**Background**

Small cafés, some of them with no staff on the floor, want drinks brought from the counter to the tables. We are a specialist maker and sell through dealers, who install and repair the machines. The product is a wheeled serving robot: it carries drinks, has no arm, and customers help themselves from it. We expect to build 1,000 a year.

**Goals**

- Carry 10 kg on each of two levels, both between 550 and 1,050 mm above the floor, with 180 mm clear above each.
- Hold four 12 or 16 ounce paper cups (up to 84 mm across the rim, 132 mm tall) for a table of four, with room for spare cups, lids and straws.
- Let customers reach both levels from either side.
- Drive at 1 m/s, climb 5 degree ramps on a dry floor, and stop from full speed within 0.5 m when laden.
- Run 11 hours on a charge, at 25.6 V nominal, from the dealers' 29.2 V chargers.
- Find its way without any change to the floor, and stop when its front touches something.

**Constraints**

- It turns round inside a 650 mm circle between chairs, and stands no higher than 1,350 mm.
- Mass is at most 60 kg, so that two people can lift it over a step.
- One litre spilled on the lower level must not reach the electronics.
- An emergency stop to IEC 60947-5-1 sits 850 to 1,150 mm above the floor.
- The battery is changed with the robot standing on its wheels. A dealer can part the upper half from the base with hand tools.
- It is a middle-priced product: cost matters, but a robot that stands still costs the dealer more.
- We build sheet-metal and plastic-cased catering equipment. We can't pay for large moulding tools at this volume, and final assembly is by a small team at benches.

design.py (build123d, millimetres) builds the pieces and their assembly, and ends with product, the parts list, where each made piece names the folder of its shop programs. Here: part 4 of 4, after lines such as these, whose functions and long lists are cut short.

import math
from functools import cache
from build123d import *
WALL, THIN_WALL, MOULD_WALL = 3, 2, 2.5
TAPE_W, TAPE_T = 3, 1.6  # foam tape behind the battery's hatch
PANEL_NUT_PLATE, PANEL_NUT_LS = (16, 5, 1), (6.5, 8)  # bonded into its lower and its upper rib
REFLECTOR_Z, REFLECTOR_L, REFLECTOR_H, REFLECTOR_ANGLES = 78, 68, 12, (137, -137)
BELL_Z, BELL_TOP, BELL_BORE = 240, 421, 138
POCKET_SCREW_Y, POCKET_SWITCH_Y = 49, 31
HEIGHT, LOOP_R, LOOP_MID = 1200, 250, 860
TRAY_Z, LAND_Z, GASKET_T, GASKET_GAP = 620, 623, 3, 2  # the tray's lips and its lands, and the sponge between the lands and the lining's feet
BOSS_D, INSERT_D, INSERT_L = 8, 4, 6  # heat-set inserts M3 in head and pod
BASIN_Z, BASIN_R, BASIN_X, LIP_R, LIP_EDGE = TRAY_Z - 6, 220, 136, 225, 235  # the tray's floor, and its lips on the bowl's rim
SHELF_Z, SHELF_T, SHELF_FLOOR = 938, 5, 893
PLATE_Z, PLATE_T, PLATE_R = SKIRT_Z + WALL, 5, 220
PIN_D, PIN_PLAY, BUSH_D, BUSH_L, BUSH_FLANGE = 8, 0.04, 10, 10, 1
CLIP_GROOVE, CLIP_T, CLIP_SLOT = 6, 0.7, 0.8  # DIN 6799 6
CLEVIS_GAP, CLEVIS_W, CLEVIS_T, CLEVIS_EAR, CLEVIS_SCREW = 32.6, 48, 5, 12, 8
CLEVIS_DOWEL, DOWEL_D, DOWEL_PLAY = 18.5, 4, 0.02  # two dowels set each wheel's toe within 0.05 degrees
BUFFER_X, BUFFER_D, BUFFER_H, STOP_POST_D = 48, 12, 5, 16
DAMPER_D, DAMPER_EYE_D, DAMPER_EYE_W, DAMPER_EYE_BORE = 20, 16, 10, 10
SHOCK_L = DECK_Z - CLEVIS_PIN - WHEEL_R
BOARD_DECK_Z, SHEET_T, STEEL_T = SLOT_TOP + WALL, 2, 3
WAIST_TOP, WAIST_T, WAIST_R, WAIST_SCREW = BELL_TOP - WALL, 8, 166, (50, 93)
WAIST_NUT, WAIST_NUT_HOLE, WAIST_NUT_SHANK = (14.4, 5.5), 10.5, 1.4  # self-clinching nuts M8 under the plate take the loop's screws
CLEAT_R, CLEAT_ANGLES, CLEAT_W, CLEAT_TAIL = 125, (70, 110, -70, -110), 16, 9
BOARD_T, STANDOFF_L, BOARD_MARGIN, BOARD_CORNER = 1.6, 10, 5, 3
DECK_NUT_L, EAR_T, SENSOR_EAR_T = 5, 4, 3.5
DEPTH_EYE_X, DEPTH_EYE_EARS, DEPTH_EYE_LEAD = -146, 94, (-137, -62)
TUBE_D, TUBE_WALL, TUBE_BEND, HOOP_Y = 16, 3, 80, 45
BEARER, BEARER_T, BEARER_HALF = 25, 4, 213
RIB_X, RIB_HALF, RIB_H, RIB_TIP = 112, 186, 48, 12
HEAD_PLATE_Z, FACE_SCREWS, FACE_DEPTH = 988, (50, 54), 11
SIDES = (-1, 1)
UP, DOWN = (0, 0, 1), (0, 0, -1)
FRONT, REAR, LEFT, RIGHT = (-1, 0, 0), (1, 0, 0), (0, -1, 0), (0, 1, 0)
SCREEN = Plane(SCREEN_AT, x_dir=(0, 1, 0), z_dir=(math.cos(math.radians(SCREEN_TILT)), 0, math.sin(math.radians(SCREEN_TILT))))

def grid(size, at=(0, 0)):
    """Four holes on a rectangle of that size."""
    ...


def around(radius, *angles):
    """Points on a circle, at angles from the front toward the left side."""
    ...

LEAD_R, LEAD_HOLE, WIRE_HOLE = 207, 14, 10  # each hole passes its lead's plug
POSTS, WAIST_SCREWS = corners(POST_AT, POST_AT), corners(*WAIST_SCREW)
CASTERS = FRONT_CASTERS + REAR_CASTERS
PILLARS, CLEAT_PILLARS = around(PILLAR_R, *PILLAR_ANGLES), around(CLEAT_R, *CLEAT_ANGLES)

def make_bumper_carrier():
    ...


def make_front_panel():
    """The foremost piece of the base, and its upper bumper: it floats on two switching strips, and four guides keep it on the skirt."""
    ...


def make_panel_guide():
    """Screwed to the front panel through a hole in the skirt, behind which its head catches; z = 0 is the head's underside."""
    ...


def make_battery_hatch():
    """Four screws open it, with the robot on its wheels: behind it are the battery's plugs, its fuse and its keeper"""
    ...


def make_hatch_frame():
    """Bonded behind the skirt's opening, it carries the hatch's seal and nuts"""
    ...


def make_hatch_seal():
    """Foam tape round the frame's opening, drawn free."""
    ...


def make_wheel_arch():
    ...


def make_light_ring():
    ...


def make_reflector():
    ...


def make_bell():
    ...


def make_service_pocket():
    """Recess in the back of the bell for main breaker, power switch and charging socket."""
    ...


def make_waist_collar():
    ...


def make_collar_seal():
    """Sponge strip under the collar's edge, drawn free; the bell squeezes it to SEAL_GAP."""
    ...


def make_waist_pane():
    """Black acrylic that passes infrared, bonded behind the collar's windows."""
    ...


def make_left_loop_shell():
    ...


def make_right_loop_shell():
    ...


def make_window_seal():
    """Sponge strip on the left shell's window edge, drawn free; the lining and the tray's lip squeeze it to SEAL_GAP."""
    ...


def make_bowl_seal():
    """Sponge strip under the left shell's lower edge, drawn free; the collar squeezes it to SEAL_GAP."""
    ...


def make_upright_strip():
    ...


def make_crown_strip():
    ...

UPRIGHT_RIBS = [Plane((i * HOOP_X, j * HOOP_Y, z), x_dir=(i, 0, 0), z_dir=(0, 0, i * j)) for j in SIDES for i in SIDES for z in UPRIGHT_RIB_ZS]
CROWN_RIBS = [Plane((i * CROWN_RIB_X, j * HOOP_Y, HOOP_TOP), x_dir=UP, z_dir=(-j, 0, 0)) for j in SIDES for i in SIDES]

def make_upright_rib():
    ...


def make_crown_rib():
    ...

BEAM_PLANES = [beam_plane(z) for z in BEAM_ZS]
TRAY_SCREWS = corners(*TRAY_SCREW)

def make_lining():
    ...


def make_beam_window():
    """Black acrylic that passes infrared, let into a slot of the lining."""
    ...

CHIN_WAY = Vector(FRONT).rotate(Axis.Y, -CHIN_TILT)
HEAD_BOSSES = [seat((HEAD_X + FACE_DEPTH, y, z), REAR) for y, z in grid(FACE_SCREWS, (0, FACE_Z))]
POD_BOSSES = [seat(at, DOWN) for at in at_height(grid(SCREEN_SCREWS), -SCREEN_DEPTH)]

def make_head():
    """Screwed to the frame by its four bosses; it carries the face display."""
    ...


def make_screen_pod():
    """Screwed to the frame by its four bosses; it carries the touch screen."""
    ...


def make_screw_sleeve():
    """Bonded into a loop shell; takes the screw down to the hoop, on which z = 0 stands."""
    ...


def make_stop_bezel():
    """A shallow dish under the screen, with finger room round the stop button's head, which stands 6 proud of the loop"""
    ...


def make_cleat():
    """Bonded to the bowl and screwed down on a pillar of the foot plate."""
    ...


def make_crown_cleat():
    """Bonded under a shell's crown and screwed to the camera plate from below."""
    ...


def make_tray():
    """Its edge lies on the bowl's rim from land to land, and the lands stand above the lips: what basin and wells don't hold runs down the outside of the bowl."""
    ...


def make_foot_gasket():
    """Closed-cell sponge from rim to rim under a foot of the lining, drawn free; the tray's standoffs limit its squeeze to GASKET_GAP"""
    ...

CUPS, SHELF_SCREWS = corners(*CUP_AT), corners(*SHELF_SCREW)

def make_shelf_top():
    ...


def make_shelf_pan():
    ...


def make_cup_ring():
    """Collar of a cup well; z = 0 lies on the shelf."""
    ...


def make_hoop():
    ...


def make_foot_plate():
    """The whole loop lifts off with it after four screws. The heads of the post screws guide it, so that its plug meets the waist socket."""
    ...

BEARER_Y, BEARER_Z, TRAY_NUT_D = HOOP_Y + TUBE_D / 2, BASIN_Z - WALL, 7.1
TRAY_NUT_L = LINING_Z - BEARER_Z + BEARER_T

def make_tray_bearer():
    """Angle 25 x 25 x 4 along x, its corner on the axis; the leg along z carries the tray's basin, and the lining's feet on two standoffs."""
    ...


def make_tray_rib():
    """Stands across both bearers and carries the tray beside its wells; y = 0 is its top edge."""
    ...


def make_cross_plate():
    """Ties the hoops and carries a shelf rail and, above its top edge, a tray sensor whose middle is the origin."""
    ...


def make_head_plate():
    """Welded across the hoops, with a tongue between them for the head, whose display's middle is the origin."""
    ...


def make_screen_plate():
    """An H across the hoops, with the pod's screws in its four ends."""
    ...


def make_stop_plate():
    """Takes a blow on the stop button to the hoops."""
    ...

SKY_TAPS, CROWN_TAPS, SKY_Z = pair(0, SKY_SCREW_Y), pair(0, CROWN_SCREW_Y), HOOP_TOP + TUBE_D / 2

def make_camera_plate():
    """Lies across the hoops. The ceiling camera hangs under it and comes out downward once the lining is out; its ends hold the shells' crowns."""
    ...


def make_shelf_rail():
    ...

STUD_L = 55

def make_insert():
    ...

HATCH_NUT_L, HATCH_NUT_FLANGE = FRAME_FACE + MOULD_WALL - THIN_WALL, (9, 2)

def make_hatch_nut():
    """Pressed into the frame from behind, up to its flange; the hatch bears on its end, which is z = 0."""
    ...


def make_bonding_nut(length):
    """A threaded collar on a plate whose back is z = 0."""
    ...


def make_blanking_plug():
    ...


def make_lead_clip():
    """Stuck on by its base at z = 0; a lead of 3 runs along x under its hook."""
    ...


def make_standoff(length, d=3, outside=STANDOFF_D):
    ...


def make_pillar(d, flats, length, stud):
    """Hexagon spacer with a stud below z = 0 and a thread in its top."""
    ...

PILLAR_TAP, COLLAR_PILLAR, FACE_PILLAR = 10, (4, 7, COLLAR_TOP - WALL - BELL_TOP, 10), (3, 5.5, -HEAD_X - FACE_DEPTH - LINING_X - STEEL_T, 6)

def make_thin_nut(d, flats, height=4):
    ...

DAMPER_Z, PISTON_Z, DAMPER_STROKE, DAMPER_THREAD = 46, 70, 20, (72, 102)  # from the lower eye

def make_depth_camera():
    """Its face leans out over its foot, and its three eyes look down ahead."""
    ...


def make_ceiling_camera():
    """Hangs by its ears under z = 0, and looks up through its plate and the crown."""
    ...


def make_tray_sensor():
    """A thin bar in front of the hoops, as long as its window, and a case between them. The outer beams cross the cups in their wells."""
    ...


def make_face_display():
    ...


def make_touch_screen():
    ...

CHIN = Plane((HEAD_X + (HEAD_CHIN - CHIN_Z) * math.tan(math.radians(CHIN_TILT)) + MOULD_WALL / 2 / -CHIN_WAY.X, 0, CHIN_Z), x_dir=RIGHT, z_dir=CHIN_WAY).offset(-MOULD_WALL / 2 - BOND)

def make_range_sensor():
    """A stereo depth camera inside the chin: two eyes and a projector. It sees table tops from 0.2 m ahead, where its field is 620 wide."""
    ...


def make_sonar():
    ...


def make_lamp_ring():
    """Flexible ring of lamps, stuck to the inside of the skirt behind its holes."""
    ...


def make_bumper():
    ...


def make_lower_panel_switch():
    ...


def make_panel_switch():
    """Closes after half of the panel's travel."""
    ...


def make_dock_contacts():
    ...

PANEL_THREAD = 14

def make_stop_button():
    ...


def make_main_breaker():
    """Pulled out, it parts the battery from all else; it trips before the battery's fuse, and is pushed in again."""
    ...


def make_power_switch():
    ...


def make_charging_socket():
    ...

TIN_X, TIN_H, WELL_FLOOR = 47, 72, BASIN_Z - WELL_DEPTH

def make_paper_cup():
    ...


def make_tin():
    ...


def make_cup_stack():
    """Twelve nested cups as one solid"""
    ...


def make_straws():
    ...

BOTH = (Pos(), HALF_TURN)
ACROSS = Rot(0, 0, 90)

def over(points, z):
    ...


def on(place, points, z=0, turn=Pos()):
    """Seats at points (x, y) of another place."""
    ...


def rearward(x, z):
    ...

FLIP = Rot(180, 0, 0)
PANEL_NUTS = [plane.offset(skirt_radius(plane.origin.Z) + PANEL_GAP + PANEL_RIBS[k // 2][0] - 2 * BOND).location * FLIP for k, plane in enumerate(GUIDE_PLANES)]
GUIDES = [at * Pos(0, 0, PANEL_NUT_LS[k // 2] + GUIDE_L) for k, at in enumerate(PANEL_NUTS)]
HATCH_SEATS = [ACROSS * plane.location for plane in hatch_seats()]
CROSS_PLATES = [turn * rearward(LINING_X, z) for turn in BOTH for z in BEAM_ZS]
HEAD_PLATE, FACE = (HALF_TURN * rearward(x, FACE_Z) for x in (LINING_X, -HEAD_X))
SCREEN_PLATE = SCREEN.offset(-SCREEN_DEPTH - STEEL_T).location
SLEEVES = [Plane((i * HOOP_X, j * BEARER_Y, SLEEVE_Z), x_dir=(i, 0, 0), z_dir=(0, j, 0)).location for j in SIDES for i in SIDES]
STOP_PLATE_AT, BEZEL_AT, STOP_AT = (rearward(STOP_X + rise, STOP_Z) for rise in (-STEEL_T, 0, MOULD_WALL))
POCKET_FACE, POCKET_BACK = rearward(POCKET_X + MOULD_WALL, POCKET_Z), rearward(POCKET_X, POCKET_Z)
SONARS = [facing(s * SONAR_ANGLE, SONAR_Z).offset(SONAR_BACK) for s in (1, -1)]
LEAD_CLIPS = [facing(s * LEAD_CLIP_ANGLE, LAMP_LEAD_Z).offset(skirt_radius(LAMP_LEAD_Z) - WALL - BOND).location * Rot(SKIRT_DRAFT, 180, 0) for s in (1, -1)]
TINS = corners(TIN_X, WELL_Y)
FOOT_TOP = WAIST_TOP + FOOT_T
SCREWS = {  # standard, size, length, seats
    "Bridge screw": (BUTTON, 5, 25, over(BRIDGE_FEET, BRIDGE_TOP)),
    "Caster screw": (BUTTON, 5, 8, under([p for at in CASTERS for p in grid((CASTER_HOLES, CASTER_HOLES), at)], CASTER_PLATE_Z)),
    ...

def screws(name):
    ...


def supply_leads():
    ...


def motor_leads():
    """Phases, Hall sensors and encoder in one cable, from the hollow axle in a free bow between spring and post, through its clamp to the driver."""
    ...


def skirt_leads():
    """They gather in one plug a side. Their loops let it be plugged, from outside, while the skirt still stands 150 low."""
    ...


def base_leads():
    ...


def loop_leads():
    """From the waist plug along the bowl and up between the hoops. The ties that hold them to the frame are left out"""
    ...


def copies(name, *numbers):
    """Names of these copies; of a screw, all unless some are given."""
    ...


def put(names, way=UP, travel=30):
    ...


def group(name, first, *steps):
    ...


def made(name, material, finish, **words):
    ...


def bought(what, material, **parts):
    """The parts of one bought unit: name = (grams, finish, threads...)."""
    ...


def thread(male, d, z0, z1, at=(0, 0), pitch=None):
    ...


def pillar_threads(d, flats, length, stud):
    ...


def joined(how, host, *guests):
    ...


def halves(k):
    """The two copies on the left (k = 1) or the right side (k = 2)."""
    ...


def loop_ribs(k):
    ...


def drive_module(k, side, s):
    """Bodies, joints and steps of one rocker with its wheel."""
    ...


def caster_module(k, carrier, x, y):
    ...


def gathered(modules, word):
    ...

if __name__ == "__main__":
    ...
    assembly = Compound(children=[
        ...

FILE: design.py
        Pos() * make_front_panel(),  # Front panel-1
        Pos() * make_lower_panel_switch(),  # Lower panel switch-1
        Pos() * make_panel_switch(),  # Panel switch-1
        *[at * make_bonding_nut(PANEL_NUT_LS[0]) for at in PANEL_NUTS[:2]],  # Lower rib nut
        *[at * make_bonding_nut(PANEL_NUT_LS[1]) for at in PANEL_NUTS[2:]],  # Upper rib nut
        *[at * make_panel_guide() for at in GUIDES],  # Panel guide
        ACROSS * make_hatch_frame(),  # Hatch frame-1
        ACROSS * make_hatch_seal(),  # Hatch seal-1
        *[at * Pos(0, 0, -THIN_WALL) * make_hatch_nut() for at in HATCH_SEATS],  # Hatch nut
        ACROSS * make_battery_hatch(),  # Battery hatch-1
        *[turn * make_wheel_arch() for turn in BOTH],  # Wheel arch
        *[turn * make_light_ring() for turn in BOTH],  # Light ring
        *[turn * make_lamp_ring() for turn in BOTH],  # Lamp ring
        *[at * make_lead_clip() for at in LEAD_CLIPS],  # Lead clip
        *[Rot(0, 0, a - 90) * make_reflector() for a in REFLECTOR_ANGLES],  # Reflector
        *[plane.location * make_sonar() for plane in SONARS],  # Sonar
        Pos() * make_bumper_carrier(),  # Bumper carrier-1
        Pos() * make_bumper(),  # Bumper-1
        Pos() * make_dock_contacts(),  # Dock contacts-1
        Pos() * make_bell(),  # Bell-1
        Pos() * make_service_pocket(),  # Service pocket-1
        POCKET_BACK * make_main_breaker(),  # Main breaker-1
        POCKET_FACE * Pos(-POCKET_SWITCH_Y, 0, 0) * make_power_switch(),  # Power switch-1
        POCKET_FACE * Pos(POCKET_SWITCH_Y, 0, 0) * make_charging_socket(),  # Charging socket-1
        POCKET_FACE * make_thin_nut(12, 15),  # Breaker nut-1
        *[at * make_thin_nut(16, 19) for at in on(POCKET_BACK, [(s * POCKET_SWITCH_Y, 0) for s in SIDES], 0, FLIP) + [STOP_PLATE_AT * FLIP]],  # Panel nut
        *[at * make_pillar(*COLLAR_PILLAR) for at in over(PILLARS, BELL_TOP) + over(CLEAT_PILLARS, FOOT_TOP)],  # Collar pillar
        Pos(DEPTH_EYE_X, 0, WAIST_TOP) * make_depth_camera(),  # Depth camera-1
        Pos() * make_waist_collar(),  # Waist collar-1
        Pos() * make_waist_pane(),  # Waist pane-1
        Pos() * make_collar_seal(),  # Collar seal-1
        Pos() * make_foot_plate(),  # Foot plate-1
        *[turn * Pos(0, -HOOP_Y, 0) * make_hoop() for turn in BOTH],  # Hoop
        *[turn * Pos(0, BEARER_Y, BEARER_Z) * Rot(-90, 0, 0) * make_tray_bearer() for turn in BOTH],  # Tray bearer
        *[turn * rearward(RIB_X, BEARER_Z) * make_tray_rib() for turn in BOTH],  # Tray rib
        *[at * make_standoff(TRAY_NUT_L, 4, TRAY_NUT_D) for at in over(TRAY_SCREWS, BEARER_Z - BEARER_T)],  # Tray nut
        *[at * make_cross_plate() for at in CROSS_PLATES],  # Cross plate
        HEAD_PLATE * make_head_plate(),  # Head plate-1
        SCREEN_PLATE * make_screen_plate(),  # Screen plate-1
        STOP_PLATE_AT * make_stop_plate(),  # Stop plate-1
        BEZEL_AT * make_stop_bezel(),  # Stop bezel-1
        STOP_AT * make_stop_button(),  # Stop button-1
        Pos(0, 0, SKY_Z) * make_camera_plate(),  # Camera plate-1
        *[at * Pos(0, 0, STEEL_T) * make_tray_sensor() for at in CROSS_PLATES],  # Tray sensor
        Pos(0, 0, SKY_Z) * make_ceiling_camera(),  # Ceiling camera-1
        Pos() * make_left_loop_shell(),  # Left loop shell-1
        Pos() * make_right_loop_shell(),  # Right loop shell-1
        *[turn * make_upright_strip() for turn in BOTH],  # Upright strip
        *[turn * make_crown_strip() for turn in BOTH],  # Crown strip
        *[plane.location * make_upright_rib() for plane in UPRIGHT_RIBS],  # Upright rib
        *[plane.location * make_crown_rib() for plane in CROWN_RIBS],  # Crown rib
        *[turn * make_window_seal() for turn in BOTH],  # Window seal
        *[turn * make_bowl_seal() for turn in BOTH],  # Bowl seal
        *[at * make_screw_sleeve() for at in SLEEVES],  # Screw sleeve
        *[Rot(0, 0, 180 + a) * make_cleat() for a in CLEAT_ANGLES],  # Cleat
        *[Rot(0, 0, s * 90) * make_crown_cleat() for s in SIDES],  # Crown cleat
        Pos() * make_head(),  # Head-1
        FACE * make_face_display(),  # Face display-1
        *[at * make_pillar(*FACE_PILLAR) for at in on(FACE, grid(FACE_SCREWS), -FACE_DEPTH, FLIP)],  # Face pillar
        CHIN.location * make_range_sensor(),  # Range sensor-1
        SCREEN.location * make_screen_pod(),  # Screen pod-1
        *[at * make_insert() for at in HEAD_BOSSES + [SCREEN.location * at for at in POD_BOSSES]],  # Insert
        SCREEN.location * make_touch_screen(),  # Touch screen-1
        Pos() * make_tray(),  # Tray-1
        *[at * make_blanking_plug() for at in over(WAIST_SCREWS, BASIN_Z)],  # Blanking plug
        *[turn * Pos(0, 0, LAND_Z) * make_foot_gasket() for turn in BOTH],  # Foot gasket
        Pos() * make_lining(),  # Lining-1
        *[turn * plane.location * make_beam_window() for turn in BOTH for plane in BEAM_PLANES],  # Beam window
        *[turn * make_shelf_rail() for turn in BOTH],  # Shelf rail
        Pos() * make_shelf_top(),  # Shelf top-1
        Pos() * make_shelf_pan(),  # Shelf pan-1
        *[at * make_cup_ring() for at in over(CUPS, SHELF_Z)],  # Cup ring
        Pos(*CUPS[2], SHELF_FLOOR + WALL) * make_paper_cup(),  # Paper cup-1
        *[at * make_tin() for at in over(TINS, WELL_FLOOR)],  # Tin
        *[at * make_cup_stack() for at in over(TINS[:2], WELL_FLOOR + 1)],  # Cup stack
        *[at * make_straws() for at in over(TINS[2:], WELL_FLOOR + 1)],  # Straws
        *screws("Bridge screw"),  # Bridge screw
        *screws("Caster screw"),  # Caster screw
        *screws("Pivot screw"),  # Pivot screw
        *screws("Cap screw"),  # Cap screw
        *screws("Outrigger screw"),  # Outrigger screw
        *screws("Shock screw"),  # Shock screw
        *screws("Stop screw"),  # Stop screw
        *screws("Strap screw"),  # Strap screw
        *screws("Cradle screw"),  # Cradle screw
        *screws("Keeper screw"),  # Keeper screw
        *screws("Hatch screw"),  # Hatch screw
        *screws("Guide screw"),  # Guide screw
        *screws("Driver screw"),  # Driver screw
        *screws("Post screw"),  # Post screw
        *screws("Scanner screw"),  # Scanner screw
        *screws("Harness screw"),  # Harness screw
        *screws("Board screw"),  # Board screw
        *screws("Deck screw"),  # Deck screw
        *screws("Waist screw"),  # Waist screw
        *screws("Socket screw"),  # Socket screw
        *screws("Plug screw"),  # Plug screw
        *screws("Bracket screw"),  # Bracket screw
        *screws("Skirt screw"),  # Skirt screw
        *screws("Carrier screw"),  # Carrier screw
        *screws("Dock screw"),  # Dock screw
        *screws("Camera screw"),  # Camera screw
        *screws("Pocket screw"),  # Pocket screw
        *screws("Foot screw"),  # Foot screw
        *screws("Sensor screw"),  # Sensor screw
        *screws("Crown screw"),  # Crown screw
        *screws("Collar screw"),  # Collar screw
        *screws("Cleat screw"),  # Cleat screw
        *screws("Shell screw"),  # Shell screw
        *screws("Face screw"),  # Face screw
        *screws("Screen screw"),  # Screen screw
        *screws("Tray screw"),  # Tray screw
        *screws("Rail screw"),  # Rail screw
        *screws("Shelf screw"),  # Shelf screw
    ])

    WHITE, GREY, BLACK, PAINTED, PLATED, ANODISED = "white plastic", "#9a9ea3 plastic", "black plastic", "black paint", "zinc steel", "aluminium"
    STEEL, GALVANISED = "mild steel S235", "galvanised steel DX51D"
    MADE = [
        ("ABS", WHITE, "Skirt, Bumper carrier, Front panel, Bell, Service pocket, Left loop shell, Right loop shell, Lining, Head, Screen pod, Screw sleeve, Cleat, Tray, Shelf top, Shelf pan, Cup ring"),
        ("ABS", WHITE, "Upright strip, Crown strip, Upright rib, Crown rib, Crown cleat, Battery hatch, Hatch frame"), ("ABS", "#e8c020 plastic", "Stop bezel"),
        ("ABS", "#63666a plastic", "Trim ring, Wheel arch"), ("ABS", BLACK, "Slot liner, Slot floor, Chimney"), ("ABS", "#141a30 plastic", "Waist collar"),
        ("PC", "#7d8a3c plastic", "Light ring"), ("acrylic", "#8c1c22 plastic", "Reflector"), ("acrylic", BLACK, "Beam window, Waist pane"),
        ("structural steel S355", PAINTED, "Bottom plate"),
        (STEEL, PAINTED, "Scanner deck, Foot plate, Hoop, Tray bearer, Tray rib, Cross plate, Head plate, Screen plate, Stop plate, Camera plate, Shelf rail"),
        (STEEL, PLATED, "Caster bridge, Outrigger, Clevis, Axle cap, Pocket bracket, Battery keeper"), (GALVANISED, PLATED, "Battery cradle, Battery strap, Electronics deck"),
        ("aluminium 6061-T6", ANODISED, "Swing arm, Spring nut, Stop post, Lower post, Upper post, Slot spacer, Bridge spacer"), ("aluminium 5052-H32", ANODISED, "Waist plate"),
        ("steel C45", "blackened steel", "Pivot pin, Shock pin"), ("spring steel", "steel", "Spring"), ("acetal (POM)", WHITE, "Eye spacer, Panel guide"),
        ("foam", "black foam", "Battery pad"), ("foam", "white foam", "Foot gasket"),
        ("FR4", "green plastic", "Power board, Control board"),
    ]
    PIECES = [
        *[made(name, material, finish) for material, finish, names in MADE for name in names.split(", ")],
        *[{name: {"bought": f"{standard} M{d}x{length}"}} for name, (standard, d, length, _) in SCREWS.items()],
        {"Stud": {"bought": f"ROD M8x{STUD_L}"}, "Clip": {"bought": f"DIN6799 {CLIP_GROOVE}", "flexible": True}, "Buffer": {"bought": f"FOOT {BUFFER_D}x{BUFFER_H}"}},
        {"Standoff": {"bought": f"STANDOFF M3x{STANDOFF_L}"}, "Deck nut": {"bought": f"STANDOFF M3x{DECK_NUT_L}"}, "Clinch nut": {"bought": "CLINCH M4"}, "Lock nut": {"bought": f"ISO4035 M{DAMPER_D}x1"}},
        {"Tray nut": {"bought": f"STANDOFF M4x{TRAY_NUT_L}"}, "Insert": {"bought": f"INSERT M3x{INSERT_L}"}, "Dowel": {"bought": f"ISO2338 {DOWEL_D}x{PLATE_T + CLEVIS_T}"}},
        bought("brushless hub motor 6.5 inch, 24 V 160 W, with Hall sensors and 1400-line encoder", "steel", Hub_stator=(1150, "steel"), Hub_winding=(380, "copper"), Hub_encoder=(15, "green plastic"),
               Hub_inner_ring=(25, "steel"), Hub_outer_ring=(44, "steel"), Hub_rotor=(800, "aluminium"), Hub_magnets=(170, "blackened steel"), Hub_tyre=(330, "black rubber")),
        bought(f"oil damper, {SHOCK_L:g} between eyes of {PIN_D} and {DAMPER_EYE_BORE}, stroke {2 * DAMPER_STROKE}", "steel", Damper_body=(105, "blackened steel", thread(True, DAMPER_D, *DAMPER_THREAD, pitch=1)), Damper_rod=(45, "chrome")),
        bought("swivel castor 60 mm with ball race and polyurethane tread, 50 kg", "steel", Caster_plate=(95, PLATED), Caster_fork=(85, PLATED), Caster_wheel=(60, GREY)),
        bought("flanged polymer plain bush 8 x 10 x 10", "acetal (POM)", Bush=(0.6, GREY)),
        bought(f"slit rubber grommet for a hole of {LEAD_HOLE} and leads of 3 to 5", "rubber EPDM", Grommet=(1.2, "black rubber")),
        bought("self-adhesive closed-cell sponge strip 3 x 3", "foam", Window_seal=(4, "white foam")),
        bought("self-adhesive closed-cell sponge strip 3 x 3, black", "foam", Collar_seal=(2, "black foam")),
        bought("self-adhesive closed-cell sponge strip 4 x 3", "foam", Bowl_seal=(1.5, "white foam")),
        bought(f"self-adhesive closed-cell foam tape {TAPE_W} x {TAPE_T}", "foam", Hatch_seal=(0.6, "black foam")),
        bought("flanged press-in insert M4, knurled", "brass", Hatch_nut=(1.2, "brass", thread(False, 4, 0, -HATCH_NUT_L - HATCH_NUT_FLANGE[1]))),
        *[bought(f"bonding nut M4 x {length} on a plate", "stainless steel 304", **{name: (2, "steel", thread(False, 4, length, 0.8))})
          for name, length in zip(("Lower rib nut", "Upper rib nut"), PANEL_NUT_LS)],
        bought("miniature safety edge 10 x 9, two-wire switch with 8k2 end resistor", "rubber EPDM", Lower_panel_switch=(22, "black rubber")),
        bought("silicone blanking plug for a hole of 9", "silicone", Blanking_plug=(0.4, "white rubber")),
        bought("screw-down clamp for a cable of 7", "PA6", Cable_clamp=(1.5, BLACK)),
        bought("self-adhesive clip for a cable of 3", "PA6", Lead_clip=(0.4, WHITE)),
        bought("self-clinching nut M8", "steel", Waist_nut=(5, PLATED, thread(False, 8, WAIST_NUT[1], -WAIST_NUT_SHANK))),
        bought("LiFePO4 battery pack 25.6 V 25 Ah with protection board, thermistor, charge counter on CAN, 30 A blade fuse under a cap, and XT60 socket", "ABS", Battery=(5600, "#24468c plastic")),
        bought("two-channel hub motor servo driver 24 V, 2 x 20 A peak, CAN, with a stop input, and a short-circuit brake when its supply falls", "aluminium", Motor_driver=(420, PAINTED)),
        bought("laser scanner 20 m, 5 V 2 W, USB", "ABS", Scanner=(190, BLACK)),
        bought("embedded computer 12 V 15 W with fan, radio and audio amplifier", "aluminium", Computer=(480, PAINTED)),
        bought("loudspeaker 52 mm, 8 ohm 3 W", "steel", Speaker=(55, PAINTED)),
        bought("depth camera 5 V 2.5 W, USB", "ABS", Depth_camera=(95, BLACK)),
        bought("infrared ceiling-label camera 5 V 2 W, USB", "ABS", Ceiling_camera=(45, BLACK)),
        bought("infrared tray sensor bar, 8 beams, 5 V 0.3 W, 3.3 V output", "ABS", Tray_sensor=(16, BLACK)),
        bought("stereo depth camera module, 87 x 58 degrees, 0.2 to 4 m, 5 V 1.5 W, USB", "ABS", Range_sensor=(18, BLACK)),
        bought("ultrasonic range sensor 5 V 0.1 W, 3.3 V logic", "ABS", Sonar=(10, BLACK)),
        bought("face display 4 inch with cover glass, 5 V 1 W", "glass", Face_display=(85, BLACK)),
        bought("touch screen 7 inch 1024 x 600 with cover glass, 12 V 4 W", "glass", Touch_screen=(330, BLACK)),
        bought("flexible LED ring, 12 pixels, 5 V 1 W, 3.3 V data", "PET", Lamp_ring=(10, WHITE)),
        bought("LED strip 210 mm, 5 V 1 W, 3.3 V data", "PET", Light_strip=(8, "#4a3fb5 plastic")),
        bought("rubber safety edge 40 x 9, two-wire switch with 8k2 end resistor", "rubber EPDM", Bumper=(320, "black rubber")),
        bought("miniature safety edge 10 x 11, two-wire switch with 8k2 end resistor", "rubber EPDM", Panel_switch=(28, "black rubber")),
        bought("latching panel socket, 6 poles", "PA6", Skirt_socket=(6, BLACK)),
        bought("charging contact block, two poles, 30 V 5 A", "PA6", Dock_contacts=(45, BLACK)),
        bought("emergency stop button 16 mm, short body, latching, two NC contacts", "PA6", Stop_button=(16, "red plastic", thread(True, 16, 0, -PANEL_THREAD, pitch=1))),
        bought("push-pull thermal circuit breaker 25 A, 50 V DC", "PA6", Main_breaker=(35, "red plastic", thread(True, 12, 0, PANEL_THREAD, pitch=1))),
        bought("latching push switch 16 mm, 36 V 5 A", "stainless steel 304", Power_switch=(14, "steel", thread(True, 16, 0, -PANEL_THREAD, pitch=1))),
        bought("charging socket GX16, three poles, 5 A", "zinc", Charging_socket=(14, "chrome", thread(True, 16, 0, -PANEL_THREAD, pitch=1))),
        bought("panel nut M12 x 1", "brass", Breaker_nut=(3, "chrome", thread(False, 12, 0, 4, pitch=1))),
        bought("panel nut M16 x 1", "brass", Panel_nut=(4, "chrome", thread(False, 16, 0, 4, pitch=1))),
        bought("blind-mate panel socket, 40 poles, sealed", "PA6", Waist_socket=(45, BLACK)),
        bought("blind-mate panel plug, 40 poles, sealed, floating by 1 mm", "PA6", Waist_plug=(45, GREY)),
        bought("hexagon spacer M4 x 45, male and female", "brass", Collar_pillar=(16, "brass", *pillar_threads(*COLLAR_PILLAR))),
        bought("hexagon spacer M3 x 40, male and female", "brass", Face_pillar=(9, "brass", *pillar_threads(*FACE_PILLAR))),
        *[{name: {"bought": what, "material": material, "grams": grams, "finish": finish, "prop": True}} for name, what, material, grams, finish in (
            ("Paper cup", "paper cup 16 oz", "card", 14, "white paper"), ("Tin", "stainless beaker", "stainless steel 304", 90, "steel"),
            ("Cup stack", "stack of 12 plastic cups", "PP", 120, WHITE), ("Straws", "bundle of drinking straws", "PP", 30, BLACK))],
    ]

    WHEELS = [drive_module(1, "left", -1), drive_module(2, "right", 1)]
    ROLLERS = [caster_module(k, carrier, *at) for k, (carrier, at) in enumerate(zip(("frame", "frame", "left arm", "right arm"), CASTERS), 1)]
    FOUR, EIGHT, TWO = (1, 2, 3, 4), range(1, 9), (1, 2)
    SEAM_STRIPS = copies("Upright strip", *TWO) + copies("Crown strip", *TWO)
    RIB_NUTS = copies("Lower rib nut", *TWO) + copies("Upper rib nut", *TWO)
    HATCH_WAYS = [at.z_axis.direction for at in HATCH_SEATS]
    outward = lambda angle: (*around(1, angle)[0], 0)
    lifted_out = lambda names, rise: {"put": names, "path": [[0, 0, rise], [0, -480, 0]]}

    product = {
        "name": "Loop-frame serving robot",
        "yearly": 1000,
        "pieces": {name: words for entry in PIECES for name, words in entry.items()},
        "bodies": {"frame": ["Bottom plate-1"]} | {body: names for module in WHEELS + ROLLERS for body, names in module["bodies"].items()},
        "joins": [
            *gathered(WHEELS, "joins"),
            # Standoffs, deck nuts, waist nuts and clinch nuts are self-clinching: the sheet flows into a groove of theirs
            *joined("press", "Electronics deck-1", *copies("Standoff", *EIGHT), *copies("Deck nut", *EIGHT), *copies("Grommet", 3, 4)), *joined("press", "Bottom plate-1", *copies("Grommet", *TWO), *copies("Dowel", *FOUR)),
            *joined("press", "Waist plate-1", "Grommet-5", *copies("Waist nut", *FOUR)), *joined("press", "Tray-1", *copies("Blanking plug", *FOUR)),
            *[join for k, host in enumerate(("Pocket bracket-1", "Cross plate-2", "Cross plate-4", "Shelf rail-1", "Shelf rail-2", *["Battery cradle-1"] * 2), 1) for join in joined("press", host, *copies("Clinch nut", *halves(k)))],
            *joined("press", "Tray bearer-1", *copies("Tray nut", 2, 4)), *joined("press", "Tray bearer-2", *copies("Tray nut", 1, 3)),
            *joined("press", "Head-1", *copies("Insert", *FOUR)), *joined("press", "Screen pod-1", *copies("Insert", 5, 6, 7, 8)), *joined("press", "Hatch frame-1", *copies("Hatch nut", *FOUR)),
            *[join for k in TWO for join in joined("weld", f"Tray bearer-{k}", *copies("Tray rib", *TWO))],
            *joined("weld", "Foot plate-1", *copies("Hoop", *TWO)),
            *[join for hoop, bearer in ((1, 2), (2, 1)) for join in joined("weld", f"Hoop-{hoop}", f"Tray bearer-{bearer}", *copies("Cross plate", *FOUR), "Head plate-1", "Screen plate-1", "Stop plate-1", "Camera plate-1")],
            # Buffers, pads, seals, switching edges, light strips, lamp rings and lead clips come with their own adhesive film; the shells' pieces are bonded with methacrylate
            *joined("glue", "Bottom plate-1", *copies("Buffer", *TWO)), ["Buffer-3", "Stop post-1", "glue"], ["Buffer-4", "Stop post-2", "glue"],
            *[[f"Battery pad-{k}", f"Battery keeper-{k}", "glue"] for k in TWO],
            *joined("glue", "Slot floor-1", *copies("Chimney", *TWO), *copies("Light strip", *TWO)),
            *[join for host in ("Skirt-1", "Front panel-1") for join in joined("glue", host, "Lower panel switch-1", "Panel switch-1")],
            *joined("glue", "Front panel-1", *RIB_NUTS), ["Hatch seal-1", "Hatch frame-1", "glue"],
            *joined("glue", "Skirt-1", "Trim ring-1", "Hatch frame-1", *copies("Reflector", *TWO), *[c for name in ("Wheel arch", "Light ring", "Lamp ring", "Lead clip", "Sonar") for c in copies(name, *TWO)]),
            ["Bumper-1", "Bumper carrier-1", "glue"], *joined("glue", "Waist collar-1", "Waist pane-1", "Collar seal-1"),
            *joined("glue", "Left loop shell-1", *SEAM_STRIPS), *joined("glue", "Tray-1", *copies("Foot gasket", *TWO)),

            *[join for k, side in ((1, "Left"), (2, "Right")) for join in joined(
                "glue", f"{side} loop shell-1", f"Window seal-{k}", f"Bowl seal-{k}", f"Crown cleat-{k}", *loop_ribs(k), *[c for name in ("Screw sleeve", "Cleat") for c in copies(name, *halves(k))])],
            *joined("glue", "Head-1", "Face display-1", "Range sensor-1"), ["Touch screen-1", "Screen pod-1", "glue"],
            *joined("glue", "Lining-1", *copies("Beam window", *FOUR)),
            *joined("glue", "Shelf top-1", "Shelf pan-1", *copies("Cup ring", *FOUR)),
            ["Paper cup-1", "Shelf pan-1", "rests"], *joined("rests", "Tray-1", *copies("Tin", *FOUR)),
            *[[f"{name}-{k}", f"Tin-{k + skip}", "rests"] for name, skip in (("Cup stack", 0), ("Straws", 2)) for k in TWO],
        ],
        "joints": gathered(WHEELS + ROLLERS, "joints"),
        **{word: gathered(WHEELS, word) for word in ("loops", "stops", "springs", "drives")},
        "rolls": {"along": list(FRONT), "wheels": [["left wheel", "Hub tyre-1"], ["right wheel", "Hub tyre-2"], *[[f"caster wheel {k}", f"Caster wheel-{k}"] for k in FOUR]]},
        "tools": [{"on": "Shelf top-1", "at": [0, 0, SHELF_Z], "payload_kg": 10}, {"on": "Tray-1", "at": [0, 0, TRAY_Z], "payload_kg": 10}],
        "carries": [{"on": ["Shelf top-1"], "newtons": 100}, {"on": ["Tray-1"], "newtons": 100}],
        # Rails and what they feed:
        #   25.6 V, 30 A fuse in the battery and 25 A breaker: battery -> breaker -> power board -> relay -> motor driver (2 x 18 A peak at the windings, 22 A from the battery), 4 mm2 and 2.5 mm2 leads, XT60 plugs.
        #     The driver's capacitors are charged through 22 ohm before the relay closes; the control board measures the drive rail, and finds a welded contact by it.
        #     A diode across the relay leads braking current (35 J, 4 A) back to the battery while the relay is open; if the battery is full or parted, a chopper with a 6.8 ohm brake resistor holds the rail near 31 V.
        #   29.2 V, 5 A: dock contacts or charging socket -> a diode each on the power board -> battery. The control board measures both, and reads the pack's charge counter by CAN.
        #     The charger's plug bridges the socket's third pole to ground, which holds the relay open.
        #   25.6 V, self-resetting 3 A fuse: power switch -> both converters, and through the waist plug -> stop button -> relay coil -> transistor that the control board holds on.
        #     The button's second contact opens the motor driver's stop input. A safety edge that is pressed or unplugged, or a controller that hangs, drops the relay too.
        #   12 V, 3 A: power board -> computer with its fan (two speakers; scanner and the three cameras by USB), and through the waist plug -> touch screen.
        #   5 V, 3 A: power board -> control board (two strips, bumper; by the skirt's sockets two sonars, two lamp rings, both panel switches), and through the waist plug -> face display, ceiling camera, the chin's depth camera and tray sensors.
        #   Motor driver -> one cable to each hub motor: three phases, Hall sensors, encoder. It brakes the wheels electrically, and takes its orders from the control board by CAN.
        "cables": supply_leads() + motor_leads() + skirt_leads() + base_leads() + loop_leads(),
        "order": [
            {"put": ["Bottom plate-1"]}, put(copies("Dowel", *FOUR)), put(copies("Grommet", *TWO)),
            *[group(f"keeper {k}", f"Battery keeper-{k}", put(f"Battery pad-{k}", way)) for k, way in ((1, REAR), (2, FRONT))],
            group("cradle", "Battery cradle-1", put(copies("Clinch nut", 11, 12), REAR), put(copies("Clinch nut", 13, 14), FRONT), put("@keeper 1", FRONT), put(copies("Keeper screw", *TWO), FRONT)),
            put("@cradle"), put(copies("Cradle screw")), put(copies("Bridge spacer", *FOUR)), put("Caster bridge-1"), put(copies("Bridge screw")),
            put(["Motor driver-1", *copies("Cable clamp", *TWO)]), put(copies("Driver screw")), put(copies("Buffer", *TWO)),
            put("Battery strap-1"), put(copies("Strap screw")),
            put(copies("Lower post", *FOUR)), put(copies("Post screw"), DOWN), put(copies("Stud", *FOUR)),
            *gathered(WHEELS, "order"),
            group("deck", "Scanner deck-1", put("Scanner-1", DOWN), put(copies("Scanner screw"), DOWN), put(copies("Clevis", 3, 4), DOWN), put(copies("Shock screw")),
                  put(copies("Skirt socket", *TWO), DOWN), put(copies("Harness screw"), DOWN), put(copies("Stop post", *TWO), DOWN), put(copies("Stop screw")), put(copies("Buffer", 3, 4), DOWN)),
            put("@deck", UP, 165), put("Pivot pin-3", LEFT, 52), put("Pivot pin-4", RIGHT, 52), put(copies("Clip", 3, 4), FRONT, 12),
            group("slot floor", "Slot floor-1", put(copies("Chimney", *TWO)), put(copies("Light strip", *TWO))),
            put("@slot floor", UP, 50), put(copies("Slot spacer", *FOUR), UP, 40), put("Slot liner-1"),
            group("electronics", "Electronics deck-1", put(copies("Standoff", *EIGHT) + copies("Deck nut", *EIGHT), DOWN), put(copies("Grommet", 3, 4)), put(["Power board-1", "Control board-1"]), put(copies("Board screw")),
                  put(["Computer-1", *copies("Speaker", *TWO)]), put(copies("Deck screw"))),
            put("@electronics"), put(copies("Upper post", *FOUR)),
            group("waist", "Waist plate-1", put(copies("Waist nut", *FOUR), DOWN), put("Pocket bracket-1", DOWN), put(copies("Clinch nut", *TWO), FRONT), put(copies("Bracket screw"), DOWN),
                  put("Waist socket-1", DOWN), put(copies("Socket screw"), DOWN), put("Grommet-5"), put("Depth camera-1"), put(copies("Camera screw"))),
            put("@waist", UP, 65), put(copies("Waist screw")),
            group("panel", "Front panel-1", *[put(nut, at.z_axis.direction) for nut, at in zip(RIB_NUTS, PANEL_NUTS)], put(["Lower panel switch-1", "Panel switch-1"], REAR, 180)),
            group("hatch frame", "Hatch frame-1", *[put(f"Hatch nut-{k}", -way, 10) for k, way in enumerate(HATCH_WAYS, 1)], put("Hatch seal-1", REAR)),
            group("skirt", "Skirt-1", put("Trim ring-1", DOWN), put("@hatch frame", FRONT, 40), put("@panel", FRONT, 180),
                  *[put(f"{name}-{k}", at.z_axis.direction) for k, at in enumerate(GUIDES, 1) for name in ("Panel guide", "Guide screw")],
                  put("Wheel arch-1", LEFT), put("Light ring-1", LEFT), put("Lamp ring-1", RIGHT), put("Wheel arch-2", RIGHT), put("Light ring-2", RIGHT), put("Lamp ring-2", LEFT),
                  *[put(f"Reflector-{k}", outward(a)) for k, a in enumerate(REFLECTOR_ANGLES, 1)], *[put(f"Sonar-{k}", -plane.z_dir) for k, plane in enumerate(SONARS, 1)],
                  *[put(f"Lead clip-{k}", at.z_axis.direction) for k, at in enumerate(LEAD_CLIPS, 1)]),
            put("@skirt", DOWN, 220), put(copies("Skirt screw"), DOWN),
            group("bumper", "Bumper carrier-1", put("Bumper-1", UP, 45)), put("@bumper", DOWN, 60), put(copies("Carrier screw"), DOWN),
            put("Dock contacts-1", DOWN), put(copies("Dock screw"), DOWN), *gathered(ROLLERS, "order"), put(copies("Caster screw"), DOWN, 90),
            put("Bell-1", UP, 225), put(copies("Collar pillar", *FOUR)),
            group("pocket", "Service pocket-1", put(["Power switch-1", "Charging socket-1"], REAR, 90), put(copies("Panel nut", *TWO), FRONT, 40), put("Main breaker-1", FRONT, 40), put("Breaker nut-1", REAR, 60)),
            put("@pocket", REAR, 100), put(copies("Pocket screw"), REAR, 60), group("collar", "Waist collar-1", put("Waist pane-1", REAR), put("Collar seal-1", DOWN)), put("@collar", UP, 55), put(copies("Collar screw")),
            group("loop frame", "Foot plate-1", put(copies("Hoop", *TWO)), put("Tray bearer-1", RIGHT), put("Tray bearer-2", LEFT), put(copies("Tray rib", *TWO), DOWN, 40),
                  put(copies("Cross plate", *TWO), FRONT), put([*copies("Cross plate", 3, 4), "Head plate-1", "Stop plate-1"], REAR), put("Screen plate-1", SCREEN.z_dir), put("Camera plate-1"),
                  put(copies("Clinch nut", 3, 4), REAR), put(copies("Clinch nut", 5, 6), FRONT), put(copies("Tray nut", *FOUR), DOWN, 15), put(copies("Collar pillar", 5, 6, 7, 8)), put("Waist plug-1"), put(copies("Plug screw")),
                  *[{"put": copies("Tray sensor", *halves(k)), "path": [[0, 0, 16], [30 * way[0], 0, 0]]} for k, way in ((1, FRONT), (2, REAR))],
                  put(copies("Sensor screw", *FOUR), REAR), put(copies("Sensor screw", 5, 6, 7, 8), FRONT),
                  put("Stop bezel-1", REAR), put("Stop button-1", REAR, 40), put("Panel nut-3", FRONT)),
            put("@loop frame", UP, 65), put(copies("Foot screw")),
            *[step for k, side, way in ((1, "Left", LEFT), (2, "Right", RIGHT)) for step in (
                group(f"{side} half", f"{side} loop shell-1", put(copies("Screw sleeve", *halves(k)), way, 85), put(copies("Cleat", *halves(k)), UP),
                      put(loop_ribs(k), -Vector(way), 130), put(f"Crown cleat-{k}", DOWN, 12), put(f"Window seal-{k}", way, 150), put(f"Bowl seal-{k}", DOWN), *[put(SEAM_STRIPS, RIGHT)] * (k == 1)),
                put(f"@{side} half", way, 180), put(copies("Shell screw", *halves(k)), way, 85))],
            lifted_out(copies("Cleat screw"), 180), put(copies("Crown screw"), DOWN, 45), put("Ceiling camera-1", DOWN, 45), put(copies("Sensor screw", 9, 10), DOWN, 45),
            group("head", "Head-1", put(copies("Insert", *FOUR), REAR), put("Face display-1", FRONT), {"put": ["Range sensor-1"], "path": [[round(v, 2) for v in CHIN_WAY * -4], [40, 0, 0]]}, put(copies("Face pillar", *FOUR), REAR)),
            put("@head", FRONT, 60), put(copies("Face screw"), REAR),
            group("pod", "Screen pod-1", put(copies("Insert", 5, 6, 7, 8), -SCREEN.z_dir), put("Touch screen-1", SCREEN.z_dir)), put("@pod", SCREEN.z_dir, 70), put(copies("Screen screw"), -SCREEN.z_dir, 90),
            lifted_out(["Tray-1"], 55), put(copies("Blanking plug", *FOUR)), put(copies("Foot gasket", *TWO)),
            group("lining", "Lining-1", *[put(f"Beam window-{2 * end + k}", (s * plane.z_dir.X, 0, plane.z_dir.Z), 10) for end, s in enumerate((1, -1)) for k, plane in enumerate(BEAM_PLANES, 1)]),
            put("@lining", LEFT, 400), put(copies("Tray screw")),
            *[step for k, way in ((1, FRONT), (2, REAR)) for step in (
                group(f"rail {k}", f"Shelf rail-{k}", put(copies("Clinch nut", *halves(k + 3)), DOWN)), put(f"@rail {k}", way), put(copies("Rail screw", *halves(k)), way))],
            group("shelf", "Shelf top-1", put("Shelf pan-1", DOWN), put(copies("Cup ring", *FOUR))), lifted_out(["@shelf"], 3), put(copies("Shelf screw")),
            put("Battery-1", REAR, 350), {"put": ["@keeper 2"], "path": [[10, 0, 0], [0, 0, 10], [90, 0, 0]]}, put(copies("Keeper screw", 3, 4), REAR, 100),
            put("Battery hatch-1", REAR, 40), *[put(f"Hatch screw-{k}", way) for k, way in enumerate(HATCH_WAYS, 1)],
            put("Paper cup-1", UP, 50), put(copies("Tin", *FOUR), UP, 50), put(copies("Cup stack", *TWO) + copies("Straws", *TWO), UP, 75),
        ],
        "show": [
            {"light": True, "seconds": 0.5},
            {"move": {"roll": 600}, "seconds": 2.5},
            {"move": {f"caster swivel {k}": 180 for k in FOUR}, "seconds": 0.6},
            {"move": {"roll": 0}, "seconds": 2},
        ],
        "spec": {"size": [520, 485, HEIGHT], "grams": 50000, "volts": 25.6, "run_hours": 11},
    }
